**Kick-off: 4 ft Class II Type A2 biosafety cabinet with stand**

Hospital and university laboratories need to handle infectious samples without exposing the user, the sample or the room. We plan 2,000 cabinets a year.

**Air**
- NSF/ANSI 49, Type A2. Inflow 0.53 ± 0.025 m/s at the 254 mm working opening; downflow 0.30 ± 0.025 m/s. HEPA filters, 99.99% at 0.3 µm.
- A leaking seam or filter seal must never blow contaminated air into the room.
- The enclosure is gassed before service and must hold 500 Pa.

**Use**
- Work space at least 1050 mm wide between its walls and 600 mm high. The front sash opens at least 450 mm for loading.
- The sash moves with 25 N or less and stays at any height. An alarm sounds when it is over 25 mm from its working height.
- 250 N on the work surface; forearms lean on the front edge with 100 N.
- A 4 litre spill stays on the work surface. Surfaces are wiped with 70% ethanol and sometimes bleach. Loose work surfaces lift out without tools, none over 10 kg.
- Work height is set at installation, over at least 150 mm, the lowest setting at 850 mm or less.

**Site**
- Passes a doorway 900 mm wide and 2000 mm high. Stands in a 1525 mm bay, back to the wall, so filters are changed from the front.
- Ceiling 2700 mm, with 250 mm free above the exhaust.
- At most 300 kg with stand.
- 115 V, 60 Hz, IEC C13 lead. At most 500 W, plus 2.5 A for apparatus inside.
- Gas, vacuum and drain lines are 3/8 NPT.

**Our shop** is a general metal fabricator: machining, welding, presses, cutting, forming and finishing. Outside suppliers cover castings, mouldings, extrusions, rubber, textiles, glass, wire goods and electronics.

# The design

## What the air flows ask for

Inflow is 1.178 × 0.254 m × 0.53 m/s, or 571 m³/h. The work space is about 0.65 m deep, so downflow is 1.178 × 0.65 m × 0.30 m/s, or some 830 m³/h. One blower must move both, about 1400 m³/h. The inflow share leaves through the exhaust filter and the rest, 59%, goes round again.

The heaviest static case is 267 kg plus 350 N of user loads, about 2970 N. On an uneven floor two diagonal legs may carry it all, 1485 N each.

## Main choices

| Question | Chosen | Rejected, and why |
|---|---|---|
| Pressurised air path | Fabric plenum inside a shell under suction | Shell wall as plenum wall: a cracked seam blows into the room |
| Exhaust filter | Beside the blower | Above it: adds at least 152 mm and leaves about 160 mm under the ceiling, not 250 |
| Supply filter clamp | Lever, pressed at the front | Bolts all round: the rear ones lie behind the plenum, which leaves 25 mm for a hand at each side of the opening |
| Sash balance | Two counterweights | Gas struts: a force rise of one fifth on a 134 N glass is 27 N; even if balanced at mid-travel, they add 13 N to some 15 N of friction |
| Work surface | Drawn dish | Folded tray: four welded corners to clean |
| Stand | Bolted sliding legs | Powered columns: idle after installation |

## Suction around everything dirty

Air enters the front grille and the slots at the liner's foot, then rises in the 97 mm duct between liner and wrap. The blower draws from the whole shell and blows into the plenum. Plenum and filter seals lie inside that suction, so a leak returns to the blower. A baffle under the blower's mouth spreads its jet. A sliding damper below the exhaust filter sets the balance.

The blower rests on four soft mounts. Its 12 kg sinks them 118 N / (4 × 10 N/mm) = 3 mm, which gives 9 Hz, below the wheel's 18 to 25 Hz.

## Two filters sealed from the front

Foam gaskets go from 6 to 4 mm, a 33% squeeze. Springs keep pressing as the foam settles, and sleeves fix the springs' length, so the fitter simply tightens up.

- **Supply:** five 195 N springs press the clamp frame's front. They act 584 mm from its rear pivots and the filter's middle is at 314 mm: 975 × 584 / 314 = 1813 N. On 63,440 mm² of gasket that is 29 kPa. A 20 × 80 mm tube stiffens the rear edge, which is held only at its ends.
- **Exhaust:** four 320 N springs on hanging rods lift choke tray and filter against the top. The nuts run down 80 mm to free the filter.

A screwed access panel closes the service opening. Shoulder screws set its gasket's squeeze.

## A 14 kg window that stays put

The glass is 1306 × 700 × 6 mm, 13.7 kg. Shut, it still covers the wiper's lip by 5 mm. Two steel bars of 50 × 40 × 435 mm weigh 6.8 kg each and run inside the front posts. These posts take the width to 1368 mm over the side screws.

The front slopes 7°, so the glass leans on the tracks' rear ribs. Friction of wiper and tracks holds it. A small magnet on the glass works two reed sensors, for the shut and working heights.

## Spills and elbows

The tray's dish is 12 mm deep: 1156 × 486 × 12 mm is about 6.7 litres after draft. Corners have 7 mm radius and the floor's edge 3 mm. It lies loose on four supports, at most 338 mm apart. With 250 N along the middle of that span, M = 250 × 338 / 4 = 21,100 N mm; the 475 mm flat floor alone then sees about 120 MPa.

Below lies a welded pan with a drain valve. The armrest is a 5 mm PVC wing. With 100 N on 100 mm of its tip, the root sees 100 × 41.5 / 417 = 10 MPa.

## Through the door, then up to height

Shell and stand travel apart, since together they are 2.18 m high even at the lowest setting. Legs of 50.8 mm square tube slide in channels folded into the stand's sides, with holes every 50.8 mm.

## Pieces, materials, processes

At 2,000 a year, cut and folded sheet needs no dedicated tools. Dies and moulds are kept for constant sections, soft parts and the tray.

| Pieces | Material | Process | Asks of the shape |
|---|---|---|---|
| Wrap, pan, liner, deck, posts, top | 304, 1.5 mm | Laser, brake where folded, TIG, passivate | Bend radius of at least one thickness; torch access |
| Grille, diffuser, guard | 304, 1.5 mm | Turret punch, brake | Repeated slots for cluster tools |
| Work tray | 304, 1.5 mm | Draw, restrike, trim | 8° draft |
| Clamp frame, choke tray, brackets | 304, 3 or 4 mm | Laser, brake where folded | Flat patterns |
| Stand panels, cover, housing | DC01 steel | Laser, brake, powder coat | Clearance for coating |
| Armrest, tracks | PVC | Extrude, saw, drill; rout the armrest's ends | Near-even walls |
| Pulls, sash shoes | 6063 aluminium | Extrude, saw, drill and tap the shoes, anodise | Constant section |
| Legs, clamp beam, sleeves | 304 tube | Saw; drill the legs | Stock sections |
| Counterweights | S235 steel bar | Saw, tap, zinc plate | Stock section |
| Gaskets | Neoprene foam | Steel-rule die | Flat outline |
| Plenum | Coated fabric | Cut, crease, sew | Taped seams |

Bought: filters, blower, toughened glass, lamp, outlets, valves, couplings, pulleys, ropes with terminals, feet, sensors and fasteners. One outlet has a 5 mA earth-fault trip and feeds the other.

## Order of assembly

1. Weld the shell; bolt up the stand; lower the shell on and tie it.
2. Through the service opening: blower, exhaust filter, choke tray, plenum, supply filter. Then the diffuser from below.
3. Access panel and wiper.
4. Weights, tracks, sash, pulleys and fairings.
5. Cover, then control housing.
6. Paper catch, supports, grille, tray and armrest. Balance the air.

## Check against the brief

| Target | Verdict |
|---|---|
| Inflow, downflow | To be tested; blower rated 1400 m³/h at 350 Pa |
| HEPA 99.99% | Met by both filters' rating |
| No outward leak | Met for seams and filter seals; the port for sampling the plenum does have pressure behind it, and a cap alone, left loose, could let infectious air into the room, so it is a self-closing coupling under a cap; its valve is to be tested at 500 Pa with the cap off |
| Holds 500 Pa | To be tested |
| 1050 × 600 mm inside | Met: 1178 mm between walls, 711 mm under the diffuser's lip |
| Opening 450 mm | Met: 533 mm |
| Sash 25 N, stays put | To be tested; 15 to 19 N expected |
| Alarm within 25 mm | To be tested; 23 mm expected |
| 250 N and 100 N loads | To be tested; stresses above |
| 4 litre spill | Met: 6.7 litres |
| Ethanol, bleach | To be tested on the plastics; 304 bears ethanol, and bleach if it is rinsed off |
| Lift out, 10 kg | Met: tray 8 kg, no tools |
| Height range 150 mm, low end 850 mm | Met: 760 to 963 mm |
| 900 × 2000 mm door | Met: shell 812 mm deep, under 1600 mm high with its drain valve |
| 1525 mm bay, filters from the front | Met: 1368 mm; both filters slide out through the service opening |
| Ceiling, 250 mm free | Met: 314 mm at the highest setting |
| 300 kg | Met: 267 kg |
| 500 W; 2.5 A inside | Met: 370 + 30 = 400 W; outlet line for 3 A |
| C13 lead, 3/8 NPT | Met: C14 inlet; 3/8 NPT wall couplings and drain socket |

Trade-offs I accept, except the first, which must change before release, and the second, which is still open:
- The sash has no fall arrest, which is a miss; if a rope parts, half its weight is unbalanced. These 67 N beat some 15 N of friction and can drop the glass on an arm, so each side needs a catch that grips the track when its rope goes slack. Its jaw, the spring that the rope's pull holds back and the room for both beside the shoe have to be worked out, and its hold on the PVC has to be tested. The model still lacks these catches.
- The blower has little flow in reserve as filters load, so inflow and downflow may sink below their limits. Its curve has to be worked out against the pressure drop of loaded filters; if it falls short, a stronger blower must go in, of at most 470 W beside the 30 W lamp.
- The lowest stand setting leaves one bolt per leg.
- The damper is reached through the right wall, which is awkward in a tight bay.
- The service valve narrows the work space locally to 1032 mm.
- The pan's floor is flat, so its last film must be wiped.

design.py (build123d, millimetres) builds the pieces and their assembly, and ends with product, the parts list, where each made piece names the folder of its shop programs. Its other words: bodies: what moves as one, the first standing still; joins: how the copies of a body hold; joints: a tree, each at 0 in the pose drawn; stops: copies that meet at the end of a range; couples: gears, screws, belts and cables; cables: drawn only; order: each copy with the way it comes from, and how far; show: about six seconds of the product at work; prop: only held or worked on; slings: cloth or cord fast to two bodies; bends: pressed aside as the other moves; carries: the load of its use; yearly: how many are made in a year; spec: the ratings, loads, sizes and flows of such a product; turn: leaves its place by turning; harnesses: wires and cables with their ends, holds and runs, cut to length. Part 1 of 3:

FILE: design.py
"""Class II Type A2 biosafety cabinet, 4 ft, on a telescoping stand."""
from itertools import pairwise
from math import cos, degrees, radians, sin, tan

from build123d import *


# Stock
T, T_STAND, T_FRAME, T_TAPPED, T_CLOTH = 1.5, 2, 3, 4, 1
FOAM, SQUEEZED, SEAL = 6, 4, 20  # neoprene sponge: free, fitted, width
M3, M4, M5, M6, M8 = 3.4, 4.5, 5.5, 6.6, 9  # clearance holes
CLINCH = {3: (4.2, 6.3, 1.5), 4: (5.4, 7.9, 2), 5: (6.4, 8.7, 2), 6: (8.7, 11, 4)}  # shank, body, height
CLINCH_STUD = 5  # hole for an M5 self-clinching stud
NPT, NPT_PITCH = 17.1, 1.411  # 3/8-18 NPT
SIDES = (-1, 1)  # left, right

# Stand: y from its back, z from the floor
HALF, DEPTH, STAND, SKIRT = 600, 775, 815, 280
LEG, LEG_WALL, LEG_LENGTH, CHANNEL, TOE, SOLE = 50.8, 1.6, 450, 56, 38, 6  # 2 in square tube
LEG_X, LEG_YS = HALF - T_STAND - LEG / 2, (-T_STAND - LEG / 2, T_STAND + LEG / 2 - DEPTH)
LEG_HOLES = [240 + 50.8 * k for k in range(5)]  # work heights 760 to 963; the lowest takes the upper bolt alone
LEG_BOLTS = [(y, z) for y in LEG_YS for z in LEG_HOLES[2:4]]
BACK_Y, BACK_LOW, BACK_HIGH = -58, 285, 740
BACK_BOLTS = [(-76, 325), (-76, 512), (-76, 675), (-135, 720)]
WINDOW, WINDOW_PITCH, WINDOW_Z = (148, 188), 224, 413
TIE_Y, TIE_STUDS, TIE_BOLTS, CAP_Y = -16, (15, 40), (-22, -50), -750  # heights from the top of the stand
HOSE_HOLE = (50, -382, 660)
SPARE_HOLES = {-1: [(14, -98, 783), (14, -700, 772), (6, -390, 778), (6, -390, 760), (7, -505, 706), (7, -610, 708), (7, -696, 670),
                    (7, -158, 325), (7, -616, 503), (7, -696, 503), (7, -616, 320), (7, -696, 320)],
               1: [(14, -98, 783), (14, -700, 772), (6, -380, 750), (10, -612, 748), (10, -158, 553), (10, -158, 335),
                   (12, -560, 428), (12, -632, 428), (12, -560, 316), (12, -632, 316)]}  # for accessories: d, y, z

# Shell: z from its underside. On the sloping front, v runs up the slope and w out of it
SLOPE = 7
SIN, COS = sin(radians(SLOPE)), cos(radians(SLOPE))
WIDTH, HEIGHT = 1362, 1495
ROOF, INSIDE = HEIGHT - T, HALF - T
POST_X, POST_DEEP, POST_BACK_V, CAP_V, PAN_V = 677, 58, (10, 1511.5), 50, 105
CAP_SCREW_VS = 22, 40
ZONE, LINER_Y, LINER_LOW, COVE = 589, -100, 75, 6  # ZONE: half the work zone's width
WORK, DECK = 97, 820.5  # tray's rim; underside of the filter deck
RETURN_SLOT, RETURN_PITCH, RETURN_ROWS = (21, 6), 28, ((121, 41), (108, 40))  # rows: height, slots
HEADER_V, OPENING_X, OPENING_V = 775, 564, (830, 1440)  # service opening
PANEL_LAP = 24
PANEL_PINS = [(s * 310, OPENING_V[1] + PANEL_LAP / 2) for s in SIDES]  # the unscrewed panel hangs on them
PANEL_SCREWS = [(x, v) for x in range(-500, 501, 125) for v in (OPENING_V[0] - PANEL_LAP / 2, OPENING_V[1] + PANEL_LAP / 2)] + \
               [(s * (OPENING_X + PANEL_LAP / 2), v) for s in SIDES for v in range(885, 1386, 125)]
SERVICES, COUPLING_D, COUPLING_L, COLLAR_D, COLLAR = ((-392, 430), (-322, 356)), 24, 38, 30, 3
OUTLET_X, OUTLET_Z, OUTLET_CUT, FLAP_X, FLAP_PIN = 453, 218, (98, 56), 20, (29, 9)
OUTLET_DEEP, OUTLET_SCREWS = 35, [(0, s * 33.5, 1.6) for s in SIDES]  # sunk in the plate
DRAIN, DRAIN_L = (480, -430), 12
GLAND_XS, GLAND_V = (-430, -345, -250, -125), 1484  # motor speed, pressure, motor, outlets
PORT_X = -540  # the plenum is sampled here when the filters are scanned

# Work surface
TRAY_X, TRAY_REAR, TRAY_FRONT, DISH, RIM, FRONT_RIM = 585, -105, -640, 12, 7, 42
DISH_DRAFT, DISH_COVE, TRAY_CORNER = 8, 3, 7
TRAY_LIP = 6  # the rim is turned down all round
KNOB_X, KNOB_Y, KNOB_HOLE, NOTCH_X = 513, -628, 4.2, 446
KNOB_PROFILE = [(1, -18), (2, -16), (2, 0), (5, 0), (5, 1), (3, 5), (3, 7), (6.5, 10), (6.5, 13)]  # r, z; its spigot drops into a notch of the support
GRILLE_REAR, GRILLE_FRONT, GRILLE_SLOT, GRILLE_PITCH, GRILLE_COUNT = -642, -755, (42, 4), (8, 48), (144, 2)
BEARER = WORK - DISH - T  # top of the tray supports
SUPPORT_XS, SUPPORT_Y, SUPPORT_L, SUPPORT_STUDS = (-KNOB_X - 13, -190, 170, KNOB_X - 13), -429, 653, ((20, -250), (20, 250))
SUPPORT_TOP, SUPPORT_FOOT = 22, 34
PROP_X, PROP_Y, PROP_Z, PROP_L, PROP_D, PROP_R = 160, -530, 14, 240, 6, 9
PROP_ENDS = SUPPORT_XS[1] - 10, SUPPORT_XS[2] + T + 10
PROP_LYING, PROP_STANDING, PROP_STOP = -1.9, 73, 55  # standing, it is 8 degrees past square to the tray at 25 degrees
SCREEN_X, SCREEN_LINE = 587, ((-8, 4), (LINER_Y, LINER_LOW - 2), (LINER_Y, 91))  # paper catch: y, z
SCREEN_SLOT, SCREEN_PITCH, SCREEN_COUNT, SCREEN_STUDS = (46, 8), (12, 50), (96, 2), [(x, 83) for x in (-400, 0, 400)]
DIFFUSER_Y, DIFFUSER, DIFFUSER_LIP = -362, (1170, 514), 12
DIFFUSER_SLOT, DIFFUSER_PITCH, DIFFUSER_COUNT = (56, 7), (20, 66), (54, 7)
DIFFUSER_STUDS = [(s * 570, y) for s in SIDES for y in (-220, 220)]

# Air system
SUPPLY, SUPPLY_Y = (1118, 508, 76), -359  # 44 x 20 x 3 in filter
EXHAUST, EXHAUST_AT = (610, 406, 152), (234, -328)  # 24 x 16 x 6 in filter
SUPPLY_Z = DECK + T + SQUEEZED
BRIM_Z = SUPPLY_Z + SUPPLY[2] + SQUEEZED
CLAMP_TOP = BRIM_Z + T_CLOTH + T_FRAME
CLAMP_SCREWS = [(x, -629) for x in range(-440, 441, 220)]
CLAMP_X, CLAMP_REAR, CLAMP_BEAM = SUPPLY[0] / 2 + 3, SUPPLY[1] / 2 + 4, 80  # about the supply filter's middle
PIVOT_Y, TAIL, TAIL_SLOT = -45, (9, 39), (7, 31.5)  # the clamp frame's tails, from its underside, and the slots that they pivot in
EXHAUST_Z = ROOF - SQUEEZED - EXHAUST[2]
CHOKE_Z = EXHAUST_Z - SQUEEZED - SEAL - T_FRAME  # under a rim of square tube, as wide as the seal
HANGERS = [(s * 325, y) for s in SIDES for y in (-178, 178)]  # about the exhaust filter's middle
HANGER_L = 320  # with the nuts run down 80, the filter lies under the top of the service opening
CHOKE_PORT, CHOKE_PITCH, CHOKE_PORTS, DAMPER_SET, DAMPER_TRAVEL = (30, 310), 60, 8, 8, 24
RIM_X, RIM_Y = EXHAUST[0] / 2 - SEAL, EXHAUST[1] / 2 - SEAL  # inside
DAMPER_LUG = RIM_X - 6.4  # fully open, it meets the screw's collar nut
CHOKE_RING = 540, 340  # between its rows of screws
CHOKE_SCREWS = [(i * CHOKE_RING[0] / 6, k * CHOKE_RING[1] / 6) for i in (-3, -1, 1, 3) for k in (-3, -1, 1, 3) if 3 in (abs(i), abs(k))]
CANOPY_STUDS = [(x, s * 197) for x in range(-285, 286, 190) for s in SIDES]  # the exhaust gasket covers their flush heads
GUARD, GUARD_HIGH, GUARD_PITCH, GUARD_COUNT = (620, 372), 25, (13, 66), (44, 5)
SUPPLY_SPRING, EXHAUST_SPRING = (16, 2.5, 5, 31), (17, 3, 4, 29)  # outside, wire, active coils, free length
SPRING_FITTED = 24  # 195 and 320 N, which puts 30 kPa on the gaskets
SUPPLY_SLEEVE = 10, 1.5, CLAMP_TOP + SPRING_FITTED - DECK - T  # outside, wall, length
EXHAUST_SLEEVE = 10, 0.8, ROOF - CHOKE_Z + SPRING_FITTED
BLOWER_AT, SCROLL_W, SCROLL_TOP, MOUTH, MOUTH_Z = (-355, -330, 1242), 232, 175, (-20, 210), -197
BLOWER_FEET = [(x, y) for x in (-110, 160) for y in (-140, 140)]  # about the wheel's middle
SENSOR_AT, SAMPLE_AT = (10, -150), (MOUTH[0], -90, -165)  # taps in the blower's mouth
MOUTH_RING, MOUTH_FLANGE = (MOUTH[1] - MOUTH[0] + SEAL, SCROLL_W + SEAL), 5
MOUTH_SCREWS = [(i * MOUTH_RING[0] / 2, k * MOUTH_RING[1] / 2) for k in (-1, 1, 0) for i in (-1, 0, 1) if i or k]  # the first six hold the baffle too
BAFFLE_DEEP, BAFFLE_PITCH, BAFFLE_COUNT = 70, (20, 66), (12, 3)
ISOLATOR = 25  # as loaded: the blower sinks 3 mm on them, 9 Hz against the wheel's 18 to 25
RAIL_Z = BLOWER_AT[2] + SCROLL_TOP - ISOLATOR

# Sash
GLASS, GLASS_W = (1306, 700, 6), 12  # back face at w = GLASS_W; shut, it covers the wiper and bares the access panel's screws
SILL_V, SASH_OPEN, SASH_FULL = PAN_V + 3, 254, 533
SASH_V = SILL_V + SASH_OPEN
SASH_TOP = SASH_V + GLASS[1]
PULL_X, PULL_L = 352, 68
TRACK_V, TRACK_L, TRACK_STUDS = 760, 1312, (-560, 0, 560)
TRACK_WEB, TRACK_HOLE = 2, 8  # the tracks are set to the glass, 1.5 clear on each side
ROPE_X, PULLEY_V, PULLEY_R, SHOE_L, SHOE_TOP = 630, 1458, 22, 28, 11
SHOE_X, SHOE_PIN, GLASS_HOLE = ROPE_X - 4, (-9, -15), 6  # a pin through shoe and glass, bedded in the adhesive
GLASS_HOLES = [(s * (SHOE_X + SHOE_PIN[0]), GLASS[1] / 2 + SHOE_PIN[1]) for s in SIDES]
KEEPER = 28.4, -9  # v from the pulley, w: a screw 1 mm off the rim keeps the rope in its groove
ROPE_W = GLASS_W + GLASS[2] / 2
WEIGHT, WEIGHT_V, WEIGHT_W, GLIDE = (50, 40, 435), 1140, ROPE_W - 2 * PULLEY_R, 5  # a pair is matched to its glass within 1 N
WEIGHT_HOLE = 18, 13  # drilled, tapped
BRACKET_STUDS = [(26, -14), (26, 14)]  # from the pulley
STOP_X, STOP_PAD = 300, 6
STOP_V = SILL_V + SASH_FULL + GLASS[1] + STOP_PAD
REED_X, REED_V = -603, SASH_TOP - 20
MAGNET = 3, 12, 2  # small, so that a reed lets go within the sash alarm's limit of NSF/ANSI 49
FAIRING_X, FAIRING_W, FAIRING_V, TAB_STUD = 597, 25, (100, 1497), (638, 86)
FAIRING_SLEEVE = 10, 2, FAIRING_W - T
STUD_X, STUD_VS = 666, (760, 1122, 1400)  # fairing studs; the middle one carries the cover's catch
POST_STUDS = {"Track stud": [(ROPE_X, TRACK_V + v) for v in TRACK_STUDS], "Bracket stud": [(ROPE_X + x, PULLEY_V + v) for x, v in BRACKET_STUDS],
              "Tab stud": [TAB_STUD], "Fairing stud": [(STUD_X, v) for v in STUD_VS]}
TRACK_SECTION = [(-38, 0), (27.5, 0), (27.5, 23), (14, 23), (14, 20), (24.5, 20), (24.5, 3), (17, 3), (17, GLASS_W), (14, GLASS_W),
                 (14, TRACK_WEB), (-10, TRACK_WEB), (-10, 3), (-35, 3), (-35, GLASS_W), (-38, GLASS_W)]  # x from the rope, w
ARMREST_W = 3.5
ARMREST_LEG, ARMREST_TIP, ARMREST_REACH = -50, -31, 45  # v from the pan's edge; w
ARMREST_SECTION = [(ARMREST_LEG, -T, 1), (ARMREST_LEG, ARMREST_W, 2), (-2, ARMREST_W, 4), (-2, 21, 20), (-21, ARMREST_REACH - 5, 15),
                   (ARMREST_TIP, ARMREST_REACH - 5, 2), (ARMREST_TIP, ARMREST_REACH, 2), (-19, ARMREST_REACH, 20), (3, 23, 25), (3, -6, 4),
                   (-14, -6, 1), (-14, -3.5, 1), (0, -3.5), (0, -T)]  # v, w, radius
ARMREST_TAPER, WING_CORNER, LEG_CORNER, WING_ROOT = 10, 10, 6, (-2, 10)  # the wing's ends are cut back from this v and w
ARMREST_SCREWS = [(x, -22) for x in (-450, 0, 450)]  # under the wing
WIPER_T, WIPER_FOOT, WIPER_LIP = 0.25, 12, 19
WIPER_ANGLE, WIPER_FREE = 40, 16  # as fitted, and how much further the free lip stands: the glass bends it back 2 to 4 mm
WIPER_L = 2 * (ROPE_X + TRACK_SECTION[0][0])  # from track to track
PULL_SECTION = [(0, 0), (29, 0), (29, 17), (26, 21), (21, 21), (21, 18), (24, 18), (26, 15), (26, 3), (0, 3)]  # v, w
SHOE_SECTION = [(-21, -6), (SHOE_TOP, -6), (SHOE_TOP, 6), (-21, 6), (-21, 3.2), (0, 3.2), (0, -3.2), (-21, -3.2)]  # v, w


def yz(v, w):
    """A place on the sloping front, as y and z of the shell."""
    return -DEPTH + v * SIN - w * COS, v * COS + w * SIN


def at_height(z, w):
    """The place at height z that stands w before the sloping front."""
    return -DEPTH + (z * SIN - w) / COS, z


# Cover and control housing
SKIN_X, END_W, RETURN_W = WIDTH / 2 - T, 10, 48
COVER_W, COVER_V, GROMMET_LIP = 88, 1103, 2
COVER_STUDS = [(x, at_height(HEIGHT, 22)[0]) for x in (-560, 0, 560)]
HOUSING_W, HOUSING_V, CREASE_V, HOUSING_Z = 92, 1099, 1000, 717
FACE_Y = yz(CREASE_V, HOUSING_W)[0]
SIDE_SCREW, END_PLAY = (1064, 41), 1  # v, w
HINGE_X, HINGE_YZ, HINGE_SCREWS = 645, at_height(HOUSING_Z - 3, FAIRING_W + 3), ((-15, -11), (15, -11))
STRAP_X, STRAP_V, STRAP_Z, STRAP_FOLD, HOUSING_SWING = 660, 990, 980, 799, 80  # safety straps
KEYPAD, KEYPAD_Z, FOIL = (302, 122), 905, 0.2
KEYS = [(-74, 0), (-48, 0), (-23, 0), (2, 0), (2, -26), (103, 10), (103, -10)]  # blower, light, UV (idle on this model), outlets, silence, up, down
LEDS = [(x, 12) for x, _ in KEYS[:4]] + [(2, -45)] + [(40 + 6.5 * k, 0) for k in range(9)]  # states, alarm, pressure bar
BOARD, BOARD_T, STANDOFF = (-135, -58, 225, 58), 1.6, 6  # corners about the keypad's middle
BOARD_HOLES = [(-127, -50), (-127, 50), (-61, -16), (-13, -14), (118, 0), (200, -51), (200, 51)]
MAINS_PLUGS = {"J1": 36, "J2": 12, "J3": -12, "J4": -36}  # heights on the board's right edge
SIGNAL_PLUGS = {"J5": 30, "J6": 10, "J7": -10, "J8": -30}  # on its left edge
LAMP_L, LAMP_Z, LAMP_STUD_X = 750, 795, 387
INLET_AT, INLET_CUT, INLET_DEEP = (440, at_height(HEIGHT, 28)[0]), (27.5, 32), 32  # IEC 60320 C14 with a T10A fuse
MAINS_CABLE, SIGNAL_CABLE = 6.3, 5
SHELL_EARTH, HOUSING_EARTH, COVER_EARTH = (420, 1478), (285, 975), (600, 1250)
EARTH_FLANGE = 13, 1.5  # a ring terminal lies on this bare face of its stud
FAIRING_EARTH = 606, 1075  # the cover's earth lead is undone here, behind the lowered housing, before the cover comes off

LOW = Align.CENTER, Align.CENTER, Align.MIN
HIGH = Align.CENTER, Align.CENTER, Align.MAX
CUT = Mode.SUBTRACT
FRONT = Pos(0, -DEPTH, 0) * Rot(90 - SLOPE, 0, 0)  # x, v, w in the shell


def folded(*points, t=T, r=None):
    """Sketches the section of a folded sheet. It lies left of the line through the points; r: inside radii."""
    line = [Vector(p) for p in points]
    left = [(b - a).normalized().rotate(Axis.Z, 90) for a, b in pairwise(line)]
    other = [p + (m + n) * (t / (1 + m.dot(n))) for p, m, n in zip(line, left[:1] + left, left + left[-1:])]
    with BuildSketch() as section:
        Polygon(*line, *other[::-1], align=None)
        for k, radius in enumerate(r or [t] * (len(line) - 2), 1):
            corners = (other[k], line[k]) if left[k - 1].cross(left[k]).Z > 0 else (line[k], other[k])
            for corner, size in zip(corners, (radius, radius + t)):
                fillet(section.vertices().sort_by_distance(corner)[0], size)
    add(section.sketch)


def patch(x0, y0, x1, y1, mode=Mode.ADD):
    """Sketches a rectangle between two corners."""
    with Locations(((x0 + x1) / 2, (y0 + y1) / 2)):
        Rectangle(abs(x1 - x0), abs(y1 - y0), mode=mode)


def circles(d, places, mode=Mode.ADD):
    with Locations(*places):
        Circle(d / 2, mode=mode)


def handed(part, side):
    """The right-hand piece, or its mirror image."""
    return part if side > 0 else part.mirror(Plane.YZ)


# ---------------------------------------------------------------- stand
def make_stand_side(side):
    between = -CHANNEL - 4, CHANNEL + 4 - DEPTH  # the flanges run from channel to channel
    with BuildPart() as panel:
        with BuildSketch(Plane.XY.offset(SKIRT)):  # a leg channel at each end
            folded((-CHANNEL, LEG - DEPTH), (-CHANNEL, -DEPTH), (0, -DEPTH), (0, 0), (-CHANNEL, 0), (-CHANNEL, -LEG), t=T_STAND)
        extrude(amount=STAND - SKIRT)
        with BuildSketch(Plane.YZ):  # bend reliefs
            for z in (SKIRT, STAND):
                patch(between[0] + 3, z - 6, between[1] - 3, z + 6)
        extrude(amount=-T_STAND, mode=CUT)
        with BuildSketch(Plane.XZ.offset(-between[0])):
            folded((-25, SKIRT), (0, SKIRT), (0, STAND), (-50, STAND), t=T_STAND)
        extrude(amount=between[0] - between[1])
        with BuildSketch(Plane.YZ):
            circles(M8, BACK_BOLTS)
            circles(CLINCH[6][0], [(y, STAND + z) for y in (TIE_Y, CAP_Y) for z in TIE_BOLTS])
            for d, y, z in [HOSE_HOLE, *SPARE_HOLES[side]]:
                circles(d, [(y, z)])
        extrude(amount=-T_STAND, mode=CUT)
        with BuildSketch(Plane.YZ):
            circles(M8, LEG_BOLTS)
        extrude(amount=-CHANNEL, mode=CUT)
    return handed(panel.part, side)


def make_stand_back():
    x, flat = HALF - T_STAND, 2 * T_STAND
    with BuildPart() as panel:
        with BuildSketch(Plane.XY.offset(BACK_LOW + flat)):
            folded((x, BACK_Y - 95), (x, BACK_Y), (-x, BACK_Y), (-x, BACK_Y - 95), t=T_STAND)
        extrude(amount=BACK_HIGH - BACK_LOW - 2 * flat)
        with BuildSketch(Plane.YZ):  # the end flanges are wide only at the top
            patch(BACK_Y - 36, BACK_LOW, BACK_Y - 95, BACK_HIGH - 40)
            circles(M8, BACK_BOLTS)
        extrude(amount=x, both=True, mode=CUT)
        with BuildSketch(Plane.YZ):
            folded((BACK_Y - 36, BACK_LOW), (BACK_Y, BACK_LOW), (BACK_Y, BACK_HIGH), (BACK_Y - 95, BACK_HIGH), t=T_STAND)
        extrude(amount=x - flat, both=True)
        with BuildSketch(Plane.XZ.offset(-BACK_Y)):
            with Locations((0, WINDOW_Z)), GridLocations(WINDOW_PITCH, 0, 5, 1):
                Rectangle(*WINDOW)
        extrude(amount=T_STAND, mode=CUT)
    return panel.part


def make_leg():
    with BuildPart() as leg:
        with BuildSketch():
            RectangleRounded(LEG, LEG, 2 * LEG_WALL)
            RectangleRounded(LEG - 2 * LEG_WALL, LEG - 2 * LEG_WALL, LEG_WALL, mode=CUT)
        extrude(amount=LEG_LENGTH)
        with BuildSketch(Plane.YZ):
            circles(M8, [(0, z - TOE - SOLE) for z in LEG_HOLES])
        extrude(amount=LEG, both=True, mode=CUT)
    return leg.part


def make_tie_plate():
    with BuildPart() as plate:
        with BuildSketch(Plane.YZ):
            patch(-13, TIE_BOLTS[1] - 16, 13, TIE_STUDS[1] + 16)
            fillet(vertices(), 4)
            circles(M5, [(0, z) for z in TIE_STUDS], CUT)
            circles(M6, [(0, z) for z in TIE_BOLTS], CUT)
        extrude(amount=T_FRAME)
    return plate.part


# ---------------------------------------------------------------- welded shell
def make_wrap():
    with BuildPart() as wrap:
        with BuildSketch():
            folded((HALF, -DEPTH), (HALF, 0), (-HALF, 0), (-HALF, -DEPTH))
        extrude(amount=ROOF)
        split(bisect_by=Plane(FRONT).offset(-T), keep=Keep.BOTTOM)
        with BuildSketch(Plane.YZ):
            circles(COUPLING_D + 0.2, SERVICES)
        extrude(amount=HALF, both=True, mode=CUT)
        with BuildSketch(Plane.YZ):  # a screwdriver reaches the damper here
            circles(16, [(EXHAUST_AT[1], CHOKE_Z + T_FRAME + SEAL / 2)])
        extrude(amount=HALF, mode=CUT)
    return wrap.part


def make_liner():
    with BuildPart() as liner:
        with BuildSketch(Plane.XY.offset(LINER_LOW)):
            folded((-ZONE, -DEPTH), (-ZONE, LINER_Y), (ZONE, LINER_Y), (ZONE, -DEPTH), r=(COVE, COVE))
        extrude(amount=DECK - LINER_LOW)
        with BuildSketch(Plane.YZ):  # the front edges meet the posts, and step round the pan's flange
            Polygon(yz(0, -2 * T), yz(PAN_V, -2 * T), yz(PAN_V, -T), yz(HEIGHT, -T), (-DEPTH, HEIGHT), (-DEPTH, 0), align=None)
            circles(COUPLING_D + 0.2, SERVICES)
        extrude(amount=HALF, both=True, mode=CUT)
        with BuildSketch(Plane.XZ.offset(-LINER_Y)):
            for z, count in RETURN_ROWS:
                with Locations((0, z)), GridLocations(RETURN_PITCH, 0, count, 1):
                    SlotOverall(*RETURN_SLOT)
            with Locations(*[(s * OUTLET_X, OUTLET_Z) for s in SIDES]):
                Rectangle(*OUTLET_CUT)
                circles(CLINCH[3][0], [at[:2] for at in OUTLET_SCREWS])
            circles(CLINCH_STUD, SCREEN_STUDS)
        extrude(amount=-T, mode=CUT)
    return liner.part


def make_pan():
    with BuildPart() as pan:
        with BuildSketch(Plane.YZ):
            folded(yz(PAN_V, -T), at_height(0, -T), (-T, 0))
        extrude(amount=INSIDE, both=True)
        fillet(pan.edges().filter_by(Axis.Z).group_by(Axis.Y)[-1], T)
        with Locations(DRAIN):
            Hole(8)
        with BuildSketch(Plane(FRONT)), Locations((0, PAN_V)):
            circles(CLINCH[4][0], ARMREST_SCREWS)
        extrude(amount=-2 * T, mode=CUT)
    return pan.part


def make_deck():
    """Seat of the supply filter."""
    rear = LINER_Y + 5
    with BuildPart() as deck:
        with BuildSketch(Plane.YZ):
            folded((at_height(DECK + T, -T_TAPPED)[0], DECK), (rear, DECK), (rear, DECK + 30))
        extrude(amount=INSIDE, both=True)
        with Locations((0, SUPPLY_Y, DECK)):
            Box(SUPPLY[0] - 2 * SEAL, SUPPLY[1] - 2 * SEAL, 4 * T, mode=CUT)
        with Locations(*[(x, y, DECK) for x, y in CLAMP_SCREWS]):
            Hole(CLINCH[6][0] / 2)
        with Locations(*[(x, DIFFUSER_Y + y, DECK) for x, y in DIFFUSER_STUDS]):
            Hole(CLINCH_STUD / 2)
    return deck.part


def make_post(side):
    """Front corner; a counterweight runs inside it."""
    floor = Plane(FRONT.inverse())
    with BuildPart() as post:
        with BuildSketch(Plane.XZ.offset(-2)):
            folded((POST_X, -POST_DEEP), (POST_X, 0), (ZONE, 0))
        extrude(amount=-HEIGHT - 30)
        split(bisect_by=floor.offset(2))
        split(bisect_by=floor.offset(ROOF - 0.1), keep=Keep.BOTTOM)  # root gap of the seam
        with BuildSketch():
            patch(ROPE_X - 14, PULLEY_V - 38, ROPE_X + 15, PULLEY_V + 38)  # the pulley dips through here
            for places in POST_STUDS.values():
                circles(CLINCH_STUD, places)
        extrude(amount=-T, mode=CUT)
    return handed(post.part, side)


def make_post_back():
    """Welded in: as a third side of the post it would close round the brake's punch."""
    with BuildPart() as back:
        with BuildSketch():
            patch(HALF, POST_BACK_V[0], POST_X - T, POST_BACK_V[1])
            circles(CLINCH[5][0], [(ROPE_X, v) for v in CAP_SCREW_VS], CUT)
        extrude(amount=T / 2, both=True)
    return back.part


def make_post_cap(side):
    """Screwed over the post's foot once the cabinet is on its stand, and bolted to that. The counterweight comes out here."""
    with BuildPart() as cap:
        with BuildSketch(Plane.YZ.offset(HALF + 2 * T)):
            folded(yz(CAP_V, T + 0.5), at_height(-1, T + 0.5), at_height(-1, -POST_DEEP - T), yz(CAP_V, -POST_DEEP - T))
        extrude(amount=POST_X - HALF - 2 * T)
        with BuildSketch(Plane.XZ.offset(-CAP_Y)):
            folded((HALF + 10, T - 1), (HALF, T - 1), (HALF, TIE_BOLTS[1] - 13))
        extrude(amount=16, both=True)
        with BuildSketch(Plane.YZ.offset(HALF)):
            circles(M6, [(CAP_Y, z) for z in TIE_BOLTS])
        extrude(amount=T, mode=CUT)
        with BuildSketch(Plane(FRONT).offset(-POST_DEEP)):
            circles(M5, [(ROPE_X, v) for v in CAP_SCREW_VS])
        extrude(amount=-T, mode=CUT)
    return handed(cap.part, side)


def make_front_frame():
    """Header and uprights round the service opening."""
    with BuildPart() as frame:
        with BuildSketch():
            patch(-ZONE, HEADER_V, ZONE, ROOF / COS)
            patch(-OPENING_X, OPENING_V[0], OPENING_X, OPENING_V[1], CUT)
            circles(5, PANEL_SCREWS, CUT)  # tapped M5
            circles(16.2, [(x, GLAND_V) for x in (*GLAND_XS, PORT_X)], CUT)
        extrude(amount=-T_TAPPED)
    return frame.part


def make_top():
    with BuildPart() as top:
        with BuildSketch():
            patch(-HALF, 0, HALF, at_height(ROOF, 0)[0])
            patch(-POST_X, at_height(ROOF, -T)[0], POST_X, at_height(ROOF, COVER_W - 8)[0])  # ledge over the sash
            with Locations(EXHAUST_AT):
                RectangleRounded(EXHAUST[0] - 2 * SEAL, EXHAUST[1] - 2 * SEAL, 3, mode=CUT)
                circles(8.2, HANGERS, CUT)
                circles(CLINCH_STUD, CANOPY_STUDS, CUT)
            circles(CLINCH_STUD, COVER_STUDS, CUT)
            with Locations(INLET_AT):
                Rectangle(*INLET_CUT, mode=CUT)
        extrude(amount=T)
    return top.part


def make_coupling():
    """3/8 NPT through both side walls; its collar lies on the liner."""
    with BuildPart() as coupling:
        Cylinder(COLLAR_D / 2, COLLAR, align=HIGH)
        Cylinder(COUPLING_D / 2, COUPLING_L - COLLAR, align=LOW)
        chamfer(coupling.edges().sort_by(Axis.Z)[-1], 1)
        Hole(NPT / 2)
    return coupling.part


def make_half_coupling():
    with BuildPart() as socket:
        Cylinder(COUPLING_D / 2, DRAIN_L, align=LOW)
        chamfer(socket.edges().sort_by(Axis.Z)[-1], 1)
        Hole(NPT / 2)  # 3/8 NPT
    return socket.part


def make_boot():
    """Rubber guard, stretched over a coupling's outer end."""
    bore = COUPLING_D / 2 - 0.8
    with BuildPart() as boot:
        with BuildSketch(Plane.XZ):
            Polygon((16, 0), (20, 0), (19, 22), (bore, 22), (bore, 15), (15.5, 15), align=None)
            fillet(vertices().sort_by_distance((19, 22, 0))[0], 6)
        revolve(axis=Axis.Z)
    return boot.part


# ---------------------------------------------------------------- work zone
def make_support():
    step, end, root = TRAY_REAR - 4 - SUPPORT_Y, SUPPORT_L / 2, BEARER - 4 * T
    with BuildPart() as support:
        with BuildSketch(Plane.XZ):
            folded((SUPPORT_TOP, BEARER - T), (0, BEARER - T), (0, 0), (SUPPORT_FOOT, 0))
        extrude(amount=SUPPORT_L / 2, both=True)
        with BuildSketch():
            circles(M5, SUPPORT_STUDS)
        extrude(amount=T, mode=CUT)
        with BuildSketch(Plane.YZ):
            circles(PROP_D + 0.3, [(PROP_Y - SUPPORT_Y, PROP_Z - T)])
            patch(step - 3, root, end, WORK)
        extrude(amount=SUPPORT_TOP, mode=CUT)
        with Locations((SUPPORT_TOP, KNOB_Y - SUPPORT_Y, BEARER)):  # a knob's spigot keeps the tray from sliding forward
            Box(32, 8, 6 * T, mode=CUT)
        with BuildSketch(Plane.YZ):  # the tray's rear lip pivots on this step, against a lug
            patch(step, root, end, WORK - TRAY_LIP - T - 0.5)
            patch(end - 2, root, end, WORK - 2 * T)
        extrude(amount=T)
    return support.part


def make_prop_rod():
    """A bail between the inner supports. It swings up against two pins, and the tilted tray's weight keeps it there."""
    with BuildPart() as rod:
        with BuildLine():
            FilletPolyline((PROP_ENDS[0], 0), (-PROP_X, 0), (-PROP_X, PROP_L), (PROP_X, PROP_L), (PROP_X, 0), (PROP_ENDS[1], 0), radius=PROP_R)
        with BuildSketch(Plane.YZ.offset(PROP_ENDS[0])):
            Circle(PROP_D / 2)
        sweep()
    return rod.part


def make_paper_catch():
    """Slopes across the foot of the rear duct, and keeps wipes out of the blower."""
    low, high = (Vector(0, *p) for p in SCREEN_LINE[:2])
    with BuildPart() as catch:
        with BuildSketch(Plane.YZ):
            folded(*SCREEN_LINE)
        extrude(amount=SCREEN_X, both=True)
        with BuildSketch(Plane.XZ):
            circles(M5, SCREEN_STUDS)
            for s in SIDES:  # clears the liner's coves
                patch(s * (ZONE - COVE - 1), LINER_LOW - 0.5, s * ZONE, WORK)
        extrude(amount=DEPTH, mode=CUT)
        with BuildSketch(Plane((low + high) / 2, (1, 0, 0), (high - low).cross(Vector(1, 0)))), GridLocations(*SCREEN_PITCH, *SCREEN_COUNT):
            SlotOverall(*SCREEN_SLOT, rotation=90)
        extrude(amount=2 * T, both=True, mode=CUT)
    return catch.part


def dished(lip=TRAY_LIP):
    """A sheet with the tray's dish drawn in and its edge turned down, the rim's top at z = 0."""
    with BuildPart() as sheet:
        for inset, mode in ((0, Mode.ADD), (T, CUT)):  # outside, then inside of the lip
            with BuildSketch(Plane.XY.offset(-inset)):
                patch(inset - TRAY_X, TRAY_FRONT + inset, TRAY_X - inset, TRAY_REAR - inset)
                fillet(vertices(), TRAY_CORNER + T - inset)
            extrude(amount=inset - lip, mode=mode)
        for wall, mode in ((T, Mode.ADD), (0, CUT)):  # outside, then inside of the dish
            wider = wall * tan(radians(45 - DISH_DRAFT / 2))
            with BuildSketch(Plane.XY.offset(-wall)):
                patch(RIM - TRAY_X - wider, TRAY_FRONT + FRONT_RIM - wider, TRAY_X - RIM + wider, TRAY_REAR - RIM + wider)
                fillet(vertices(), TRAY_CORNER + wider)
            extrude(amount=-DISH, taper=DISH_DRAFT, mode=mode)
        for z, radius in ((-DISH, DISH_COVE), (-DISH - T, DISH_COVE + T), (-T, T), (0, 2 * T)):
            fillet(sheet.edges().filter_by_position(Axis.Z, z - 0.01, z + 0.01), radius)
    return sheet.part


def make_tray():
    with BuildPart() as tray:
        add(dished())
        with BuildSketch():
            with Locations(*[(s * NOTCH_X, TRAY_FRONT) for s in SIDES]):
                SlotOverall(56, 34, rotation=90)  # finger notches
            circles(KNOB_HOLE, [(s * KNOB_X, KNOB_Y) for s in SIDES])
        extrude(amount=-TRAY_LIP, mode=CUT)
    return tray.part


def make_tray_knob():
    with BuildPart() as knob:
        with BuildSketch(Plane.XZ):
            Polygon((0, KNOB_PROFILE[0][1]), *KNOB_PROFILE, (0, KNOB_PROFILE[-1][1]), align=None)
        revolve(axis=Axis.Z)
    return knob.part


def slotted_channel(size, lip, slot, pitch, count, studs=(), hole=M5, flanged=False):
    """A field of slots with both long edges turned down, and out again if flanged."""
    y = size[1] / 2
    field = Face(Rectangle(size[0], size[1] - 6 * T).wire(), GridLocations(*pitch, *count) * SlotOverall(*slot, rotation=90).wire())
    with BuildPart() as channel:
        with BuildSketch(Plane.YZ):
            folded(*([(y + SEAL, T - lip), (y, T - lip)] if flanged else [(y, -lip)]), (y, 0), (y - 3 * T, 0))
            mirror(about=Plane.YZ)
        extrude(amount=size[0] / 2, both=True)
        extrude(field, amount=T, dir=(0, 0, -1))
        if studs:
            with Locations(*studs):
                Hole(hole / 2)
    return channel.part


def make_grille():
    return slotted_channel((2 * TRAY_X, GRILLE_REAR - GRILLE_FRONT), WORK - BEARER, GRILLE_SLOT, GRILLE_PITCH, GRILLE_COUNT)


def make_diffuser():
    return slotted_channel(DIFFUSER, DIFFUSER_LIP, DIFFUSER_SLOT, DIFFUSER_PITCH, DIFFUSER_COUNT, DIFFUSER_STUDS)


def extrusion(section, length):
    """A length of profile along x; a corner's third number is its radius."""
    with BuildPart() as profile:
        with BuildSketch(Plane.YZ):
            Polygon(*[corner[:2] for corner in section], align=None)
            for v, w, radius in [corner for corner in section if len(corner) == 3]:
                fillet(vertices().sort_by_distance((v, w, 0))[0], radius)
        extrude(amount=length / 2, both=True)
    return profile.part


def make_armrest():
    with BuildPart() as armrest:
        add(extrusion(ARMREST_SECTION, 2 * TRAY_X))
        with BuildSketch(Plane.XY.offset(WING_ROOT[1])) as scrap:  # the wing's ends taper to round corners
            Polygon((TRAY_X, WING_ROOT[0]), (TRAY_X - ARMREST_TAPER, ARMREST_TIP), (TRAY_X - 30, ARMREST_TIP), (TRAY_X, ARMREST_LEG), align=None)
            fillet(scrap.vertices().sort_by(Axis.X)[1], WING_CORNER)
            mirror(about=Plane.YZ)
        extrude(amount=ARMREST_REACH, mode=CUT)
        with BuildSketch():
            patch(-TRAY_X, ARMREST_LEG, TRAY_X, -ARMREST_LEG)
            fillet(vertices(), LEG_CORNER)
        extrude(amount=2 * ARMREST_REACH, both=True, mode=Mode.INTERSECT)
        with Locations(*ARMREST_SCREWS):
            Cylinder(M4 / 2, 2 * ARMREST_W, mode=CUT)
    return armrest.part


# ---------------------------------------------------------------- air system
def make_filter_gasket(size):
    with BuildPart() as gasket:
        with BuildSketch():
            RectangleRounded(size[0], size[1], 3)
            RectangleRounded(size[0] - 2 * SEAL, size[1] - 2 * SEAL, 3, mode=CUT)
        extrude(amount=FOAM)
    return gasket.part


PLENUM_X, PLENUM_Y = SUPPLY[0] / 2 - SEAL, SUPPLY[1] / 2 - SEAL
PLENUM_STEP, PLENUM_LOW, PLENUM_HIGH = EXHAUST_AT[0] - EXHAUST[0] / 2, BLOWER_AT[2] + MOUTH_Z - BRIM_Z, CHOKE_Z - BRIM_Z
PLENUM_LINE = [(PLENUM_X, PLENUM_HIGH), (PLENUM_STEP, PLENUM_HIGH), (PLENUM_STEP, PLENUM_LOW), (-PLENUM_X, PLENUM_LOW)]


def make_plenum_hood():
    """Coated fabric from the blower's mouth to both filters."""
    with BuildPart() as hood:
        with BuildSketch(Plane.XZ):
            folded((PLENUM_X + SEAL, T_CLOTH), (PLENUM_X, T_CLOTH), *PLENUM_LINE, (-PLENUM_X, T_CLOTH), (-PLENUM_X - SEAL, T_CLOTH), t=T_CLOTH)
        extrude(amount=PLENUM_Y - T_CLOTH, both=True)
        with BuildSketch():
            with Locations((EXHAUST_AT[0], EXHAUST_AT[1] - SUPPLY_Y)):
                Rectangle(CHOKE_RING[0] - SEAL, CHOKE_RING[1] - SEAL)
                circles(M4, CHOKE_SCREWS)
            with Locations((BLOWER_AT[0] + sum(MOUTH) / 2, BLOWER_AT[1] - SUPPLY_Y)):
                Rectangle(MOUTH_RING[0] - SEAL, MOUTH_RING[1] - SEAL)
                circles(M4, MOUTH_SCREWS)
        extrude(amount=PLENUM_HIGH, mode=CUT)
    return hood.part


def make_plenum_end(side):
    with BuildPart() as end:
        with BuildSketch(Plane.XZ):
            Polygon((PLENUM_X, 10), *PLENUM_LINE, (-PLENUM_X, 10), align=None)
        extrude(amount=T_CLOTH)
        with BuildSketch(Plane.YZ):  # brim
            folded((-T_CLOTH, 10), (-T_CLOTH, 0), (SEAL, 0), t=T_CLOTH)
        extrude(amount=PLENUM_X, both=True)
    return end.part if side > 0 else end.part.mirror(Plane.XZ)


def make_ring(size, screws):
    """Clamps the plenum's fabric from inside, and stays on when the filters are changed."""
    with BuildPart() as ring:
        with BuildSketch():
            RectangleRounded(size[0] + SEAL, size[1] + SEAL, SEAL / 2)
            RectangleRounded(size[0] - SEAL, size[1] - SEAL, 3, mode=CUT)
            circles(M4, screws, CUT)
        extrude(amount=T_FRAME)
    return ring.part


def make_baffle():
    """Hangs under the blower's mouth and turns its jet along the plenum."""
    return slotted_channel((MOUTH_RING[0] + SEAL, SCROLL_W), BAFFLE_DEEP, DIFFUSER_SLOT, BAFFLE_PITCH, BAFFLE_COUNT, MOUTH_SCREWS[:6], M4, flanged=True)


def make_guard():
    """Covers the exhaust filter; its ends stay open if something is laid on it."""
    return slotted_channel(GUARD, GUARD_HIGH, DIFFUSER_SLOT, GUARD_PITCH, GUARD_COUNT, CANOPY_STUDS, flanged=True)


def make_clamp_frame():
    """A lever on two tails behind the supply filter. The front bolts press it down; with its front raised 100 mm the filter slides free."""
    front, shoulder = CLAMP_SCREWS[0][1] - SUPPLY_Y - 19, PIVOT_Y - SUPPLY_Y - 6
    with BuildPart() as frame:
        with BuildSketch(Plane.YZ.offset(CLAMP_X)):
            Polygon((CLAMP_REAR, TAIL[0]), (shoulder + 40, TAIL[0]), (shoulder + 40, TAIL[1]), (shoulder, TAIL[1]), (CLAMP_REAR, 60), align=None)
            chamfer(vertices().group_by(Axis.X)[-1], 8)
        extrude(amount=-T_FRAME)
        mirror(about=Plane.YZ)
        with BuildSketch(Plane.XZ.offset(-CLAMP_REAR)):
            folded((-CLAMP_X, 60), (-CLAMP_X, 0), (CLAMP_X, 0), (CLAMP_X, 60), t=T_FRAME)
        extrude(amount=CLAMP_REAR - front - 2 * T_FRAME)
        with BuildSketch(Plane.YZ):
            folded((front, 22), (front, 0), (CLAMP_REAR, 0), t=T_FRAME)
        extrude(amount=CLAMP_X - 2 * T_FRAME, both=True)
        with BuildSketch():
            Rectangle(2 * PLENUM_X + 3, 2 * PLENUM_Y + 3)
            circles(SUPPLY_SLEEVE[0] + 1, [(x, y - SUPPLY_Y) for x, y in CLAMP_SCREWS])
        extrude(amount=T_FRAME, mode=CUT)
    return frame.part


def make_pivot_bracket():
    """Welded across a rear corner of the wrap; a tail of the clamp frame lies in its slot."""
    with BuildPart() as bracket:
        with BuildSketch():
            folded((CLAMP_X - 24, -T), (CLAMP_X - 24, PIVOT_Y), (INSIDE, PIVOT_Y), t=T_FRAME)
        extrude(amount=35, both=True)
        with Locations((CLAMP_X - T_FRAME / 2, PIVOT_Y)):
            Box(TAIL_SLOT[0], 4 * T_FRAME, TAIL_SLOT[1], mode=CUT)
    return bracket.part


def make_filter_guide():
    """Leads the supply filter on to its seat, and stops it there."""
    x, y = SUPPLY[0] / 2 + 2, SUPPLY[1] / 2 + 1
    with BuildPart() as guide:
        with BuildSketch():
            folded((x - 40, y), (x, y), (x, -y))
        extrude(amount=SEAL / 2, both=True)
    return guide.part


def make_seat_rail():
    """Two of them locate the exhaust filter, and keep the top flat under the gasket's load."""
    x, y = EXHAUST[0] / 2 + 1, EXHAUST[1] / 2 + 1  # filters are made to size or under
    with BuildPart() as rail:
        with BuildSketch():
            folded((-x, y), (x, y), (x, 0.5 - y), t=T_FRAME)
        extrude(amount=-40)
    return rail.part


def make_choke_tray():
    """Carries the exhaust filter on four springs."""
    with BuildPart() as tray:
        with BuildSketch():
            RectangleRounded(2 * HANGERS[-1][0] + 30, EXHAUST[1] + 10, 5)
            with GridLocations(CHOKE_PITCH, 0, CHOKE_PORTS, 1):
                Rectangle(*CHOKE_PORT, mode=CUT)
            circles(EXHAUST_SLEEVE[0] + 1, HANGERS, CUT)
            circles(CLINCH[4][0], CHOKE_SCREWS, CUT)
        extrude(amount=T_FRAME)
    return tray.part


def make_tube(length, hole=None, high=SEAL):
    with BuildPart() as tube:
        with BuildSketch(Plane.YZ):
            RectangleRounded(SEAL, high, T + 0.5)
            RectangleRounded(SEAL - 2 * T, high - 2 * T, 0.5, mode=CUT)
        extrude(amount=length / 2, both=True)
        if hole:
            with Locations(Plane.XZ):
                Hole(hole / 2)
    return tube.part


def make_sleeve(d, wall, length):
    """A bolt or nut comes tight on it."""
    with BuildPart() as sleeve:
        Cylinder(d / 2, length, align=HIGH)
        Hole(d / 2 - wall)
    return sleeve.part


def make_damper():
    """A screw draws it over the choke tray's ports, to balance inflow against downflow."""
    with BuildPart() as damper:
        with BuildSketch():
            patch(DAMPER_TRAVEL - RIM_X, 1 - RIM_Y, DAMPER_LUG - 10, RIM_Y - 1)
            fillet(vertices(), 3)
            with GridLocations(CHOKE_PITCH, 0, CHOKE_PORTS, 1):
                Rectangle(*CHOKE_PORT, mode=CUT)
            with Locations(*[(x + DAMPER_TRAVEL / 2, y) for x, y in CHOKE_SCREWS]):
                SlotCenterToCenter(DAMPER_TRAVEL, 11, mode=CUT)  # round the choke tray's nuts
        extrude(amount=T)
        with BuildSketch(Plane.XZ):
            folded((DAMPER_LUG - 12, 0), (DAMPER_LUG, 0), (DAMPER_LUG, 19))
        extrude(amount=20, both=True)
        with Locations(Plane.YZ), Locations((0, SEAL / 2)):
            Hole(CLINCH[5][0] / 2)
    return damper.part


def make_blower_rail():
    with BuildPart() as rail:
        with BuildSketch(Plane.XZ):
            folded((48, ROOF - RAIL_Z), (23, ROOF - RAIL_Z), (23, 0), (-14, 0))
        extrude(amount=240, both=True)
        with Locations(*[(0, y) for _, y in BLOWER_FEET[:2]]):
            Hole(M6 / 2)
    return rail.part


def make_access_panel():
    with BuildPart() as panel:
        with BuildSketch():
            patch(-OPENING_X - PANEL_LAP, OPENING_V[0] - PANEL_LAP, OPENING_X + PANEL_LAP, OPENING_V[1] + PANEL_LAP)
            fillet(vertices(), 4)
            circles(8, PANEL_SCREWS, CUT)
            circles(6, PANEL_PINS, CUT)
        extrude(amount=T)
    return panel.part


def make_panel_gasket():
    with BuildPart() as gasket:
        with BuildSketch():
            patch(-OPENING_X - PANEL_LAP, OPENING_V[0] - PANEL_LAP, OPENING_X + PANEL_LAP, OPENING_V[1] + PANEL_LAP)
            patch(-OPENING_X, OPENING_V[0], OPENING_X, OPENING_V[1], CUT)
            fillet(vertices(), 4)
            circles(8, PANEL_SCREWS + PANEL_PINS, CUT)
        extrude(amount=FOAM)
    return gasket.part


# ---------------------------------------------------------------- sash
def make_sash():
    """Bought to size: its supplier drills it and grinds the edges before toughening."""
    with BuildPart() as sash:
        with BuildSketch():
            RectangleRounded(GLASS[0], GLASS[1], 3)
            circles(GLASS_HOLE, GLASS_HOLES, CUT)
        extrude(amount=GLASS[2])
    return sash.part


def make_pull():
    return extrusion(PULL_SECTION, PULL_L)


def make_wiper():
    """A polyester leaf that presses on the glass with 12 N, and follows its bow and play."""
    with BuildPart() as wiper:
        with BuildSketch(Plane.YZ):
            folded((0, 0), (WIPER_FOOT, 0), Vector(WIPER_FOOT, 0) + Vector(WIPER_LIP, 0).rotate(Axis.Z, WIPER_ANGLE), t=WIPER_T)
        extrude(amount=WIPER_L / 2, both=True)
    return wiper.part


def make_shoe():
    """Bonded and pinned over the glass's top edge; takes the rope's terminal."""
    with BuildPart() as shoe:
        add(extrusion(SHOE_SECTION, SHOE_L))
        with Locations(Plane.XZ), Locations((ROPE_X - SHOE_X, 0)):
            Hole(2.5)  # tapped M5
        with Locations(SHOE_PIN):
            Hole(2)
    return shoe.part


def make_track():
    with BuildPart() as track:
        with BuildSketch(Plane.XZ):
            Polygon(*TRACK_SECTION, align=None)
        extrude(amount=TRACK_L / 2, both=True)
        with Locations(*[(0, v) for v in TRACK_STUDS]):
            Hole(TRACK_HOLE / 2)
    return track.part


def make_weight():
    with BuildPart() as weight:
        Box(*WEIGHT)
        with Locations(Plane.XY.offset(WEIGHT[2] / 2), Plane.YX.offset(WEIGHT[2] / 2)):
            Hole(2.1, WEIGHT_HOLE[0])
            Hole(2.5, WEIGHT_HOLE[1])  # tapped M5
    return weight.part


def make_glide():
    """Keeps an end of the counterweight off the post's walls."""
    with BuildPart() as glide:
        with BuildSketch():
            patch(HALF + 1 - ROPE_X, T - POST_DEEP / 2 + 0.7, POST_X - T - 1 - ROPE_X, POST_DEEP / 2 - T - 0.7)
            fillet(vertices(), 5)
            Circle(M5 / 2, mode=CUT)
            with GridLocations(0, POST_DEEP, 1, 2):
                RectangleRounded(14, 11, 2, mode=CUT)  # passes the post cap's nuts
        extrude(amount=GLIDE)
    return glide.part

def make_pulley_bracket():
    with BuildPart() as bracket:
        with BuildSketch(Plane.XZ):
            folded((36, T_FRAME), (6, T_FRAME), (6, -19), t=T_FRAME)
        extrude(amount=36, both=True)
        with Locations(*BRACKET_STUDS):
            Hole(M5 / 2)
        with Locations(Plane.YZ), Locations((0, ROPE_W - PULLEY_R), *[(s * KEEPER[0], KEEPER[1]) for s in SIDES]):
            Hole(2.5)  # tapped M5
    return bracket.part


def make_stop_bracket():
    with BuildPart() as bracket:
        with BuildSketch(Plane.YZ):
            folded((0, 22), (0, 0), (30, 0), t=T_FRAME)
        extrude(amount=40, both=True)
    return bracket.part


def make_fairing(side):
    with BuildPart() as fairing:
        with BuildSketch(Plane.XZ.offset(-FAIRING_V[1])):
            folded((POST_X, 0.5), (POST_X, FAIRING_W), (FAIRING_X, FAIRING_W))
        extrude(amount=FAIRING_V[1] - FAIRING_V[0] - 2 * T)
        with BuildSketch(Plane.YZ.offset(FAIRING_X)):  # its foot steps down on to the post
            folded((FAIRING_V[0] + 10, FAIRING_W), (FAIRING_V[0], FAIRING_W), (FAIRING_V[0], T), (CAP_V + 1, T))
        extrude(amount=POST_X - FAIRING_X - 2 * T)
        with BuildSketch(), Locations(TAB_STUD, *[(STUD_X, v) for v in STUD_VS]):
            SlotOverall(9, M5)  # the pair is set to the width of housing and cover
        extrude(amount=FAIRING_W, mode=CUT)
    return handed(fairing.part, side)


# ---------------------------------------------------------------- cover and control housing
def make_cover():
    top = HEIGHT + T
    with BuildPart() as cover:
        with BuildSketch(Plane.YZ):
            folded(at_height(top, END_W), at_height(top, COVER_W), yz(COVER_V, COVER_W), yz(COVER_V, RETURN_W), yz(COVER_V + 32, RETURN_W))
        extrude(amount=SKIN_X, both=True)
        with BuildSketch(Plane.XY.offset(top)):
            with Locations(*[(x, y + 10) for x, y in COVER_STUDS]):
                SlotCenterToCenter(20, M6, rotation=90)  # slides in under the knurled nuts
            with Locations(INLET_AT):
                Rectangle(50, 50)
        extrude(amount=-T, mode=CUT)
        with BuildSketch(Plane(FRONT).offset(RETURN_W)):
            circles(10.2, [(s * STUD_X, STUD_VS[1]) for s in SIDES])  # 10 once coated
        extrude(amount=T, mode=CUT)
    return cover.part


def make_cover_end():
    with BuildPart() as end:
        with BuildSketch(Plane.YZ):
            Polygon(at_height(HEIGHT + T, END_W), at_height(HEIGHT + T, COVER_W), yz(COVER_V, COVER_W), yz(COVER_V, END_W), align=None)
            fillet(vertices(), 2 * T)
        extrude(amount=T / 2, both=True)
    return end.part


HOUSING_LINE = [yz(HOUSING_V, HOUSING_W), yz(CREASE_V, HOUSING_W), (FACE_Y, HOUSING_Z)]


def make_housing():
    with BuildPart() as housing:
        with BuildSketch(Plane.YZ):
            folded(yz(HOUSING_V, RETURN_W), *HOUSING_LINE, (HINGE_YZ[0] - 3, HOUSING_Z), r=(T, T, COVE))
        extrude(amount=SKIN_X, both=True)
        with BuildSketch(Plane.XZ.offset(-FACE_Y)), Locations((0, KEYPAD_Z)):
            circles(14, KEYS)
            circles(4, LEDS)
        extrude(amount=-T, mode=CUT)
        with BuildSketch(Plane.XY.offset(HOUSING_Z)), Locations(*[(s * HINGE_X, HINGE_YZ[0]) for s in SIDES]):
            circles(CLINCH[4][0], HINGE_SCREWS)
        extrude(amount=T, mode=CUT)
    return housing.part


def make_housing_end():
    with BuildPart() as end:
        with BuildSketch(Plane.YZ):
            Polygon(yz(HOUSING_V, END_W), *HOUSING_LINE, at_height(HOUSING_Z, END_W), align=None)
            fillet(vertices().sort_by_distance(HOUSING_LINE[0])[0], 2 * T)
            fillet(vertices().sort_by_distance(HOUSING_LINE[2])[0], COVE + T)
            circles(M4, [yz(*SIDE_SCREW)], CUT)
        extrude(amount=T / 2, both=True)
    return end.part


def make_housing_bracket():
    """Welded on a fairing."""
    with BuildPart() as bracket:
        with BuildSketch(Plane.XZ):
            folded((-26, 0), (0, 0), (0, 23), t=T_TAPPED, r=[5])
        extrude(amount=12, both=True)
        with Locations(Plane.YZ), Locations((0, SIDE_SCREW[1] - FAIRING_W)):
            Hole(2)  # tapped M4
    return bracket.part


def make_strap():
    with BuildPart() as strap:
        with BuildSketch(Plane.YZ):
            folded((FACE_Y + T, STRAP_Z + 10), (FACE_Y + T, STRAP_FOLD), at_height(STRAP_FOLD, FAIRING_W), yz(STRAP_V + 10, FAIRING_W),
                   t=T_CLOTH, r=(15, 15))
        extrude(amount=8, both=True)
        with Locations(Pos(0, FACE_Y, STRAP_Z) * Rot(90, 0, 0), FRONT * Pos(0, STRAP_V, FAIRING_W)):
            Cylinder(M5 / 2, 8, mode=CUT)
    return strap.part


def make_keypad():
    """An unbroken membrane: the keys are pressed through it, and the LEDs shine through windows in its print."""
    with BuildPart() as foil:
        with BuildSketch():
            Ellipse(KEYPAD[0] / 2, KEYPAD[1] / 2)
        extrude(amount=FOIL)
    return foil.part


def make_board():
    with BuildPart() as board:
        with BuildSketch():
            patch(*BOARD)
            circles(3.7, BOARD_HOLES, CUT)  # play for welded standoffs
        extrude(amount=BOARD_T)
    return board.part


# ---------------------------------------------------------------- bought units
def turned(*profile):
    """A round part about z, from its r, z profile."""
    with BuildPart() as part:
        with BuildSketch(Plane.XZ):
            Polygon(*profile, align=None)
        revolve(axis=Axis.Z)
    return part.part


def hexagon(flats, z0, z1):
    with BuildPart() as part:
        with BuildSketch(Plane.XY.offset(z0)):
            RegularPolygon(flats / 2, 6, major_radius=False)
        extrude(amount=z1 - z0)
    return part.part


def make_filter(size):
    inside = size[0] - 2 * SEAL, size[1] - 2 * SEAL
    with BuildPart() as hepa:
        Box(*size, align=LOW)
        Box(*inside, size[2], align=LOW, mode=CUT)
        with Locations((0, 0, 6)), GridLocations(0, 12, 1, inside[1] // 12):
            Box(inside[0], 6, size[2] - 12, align=LOW)
    return hepa.part
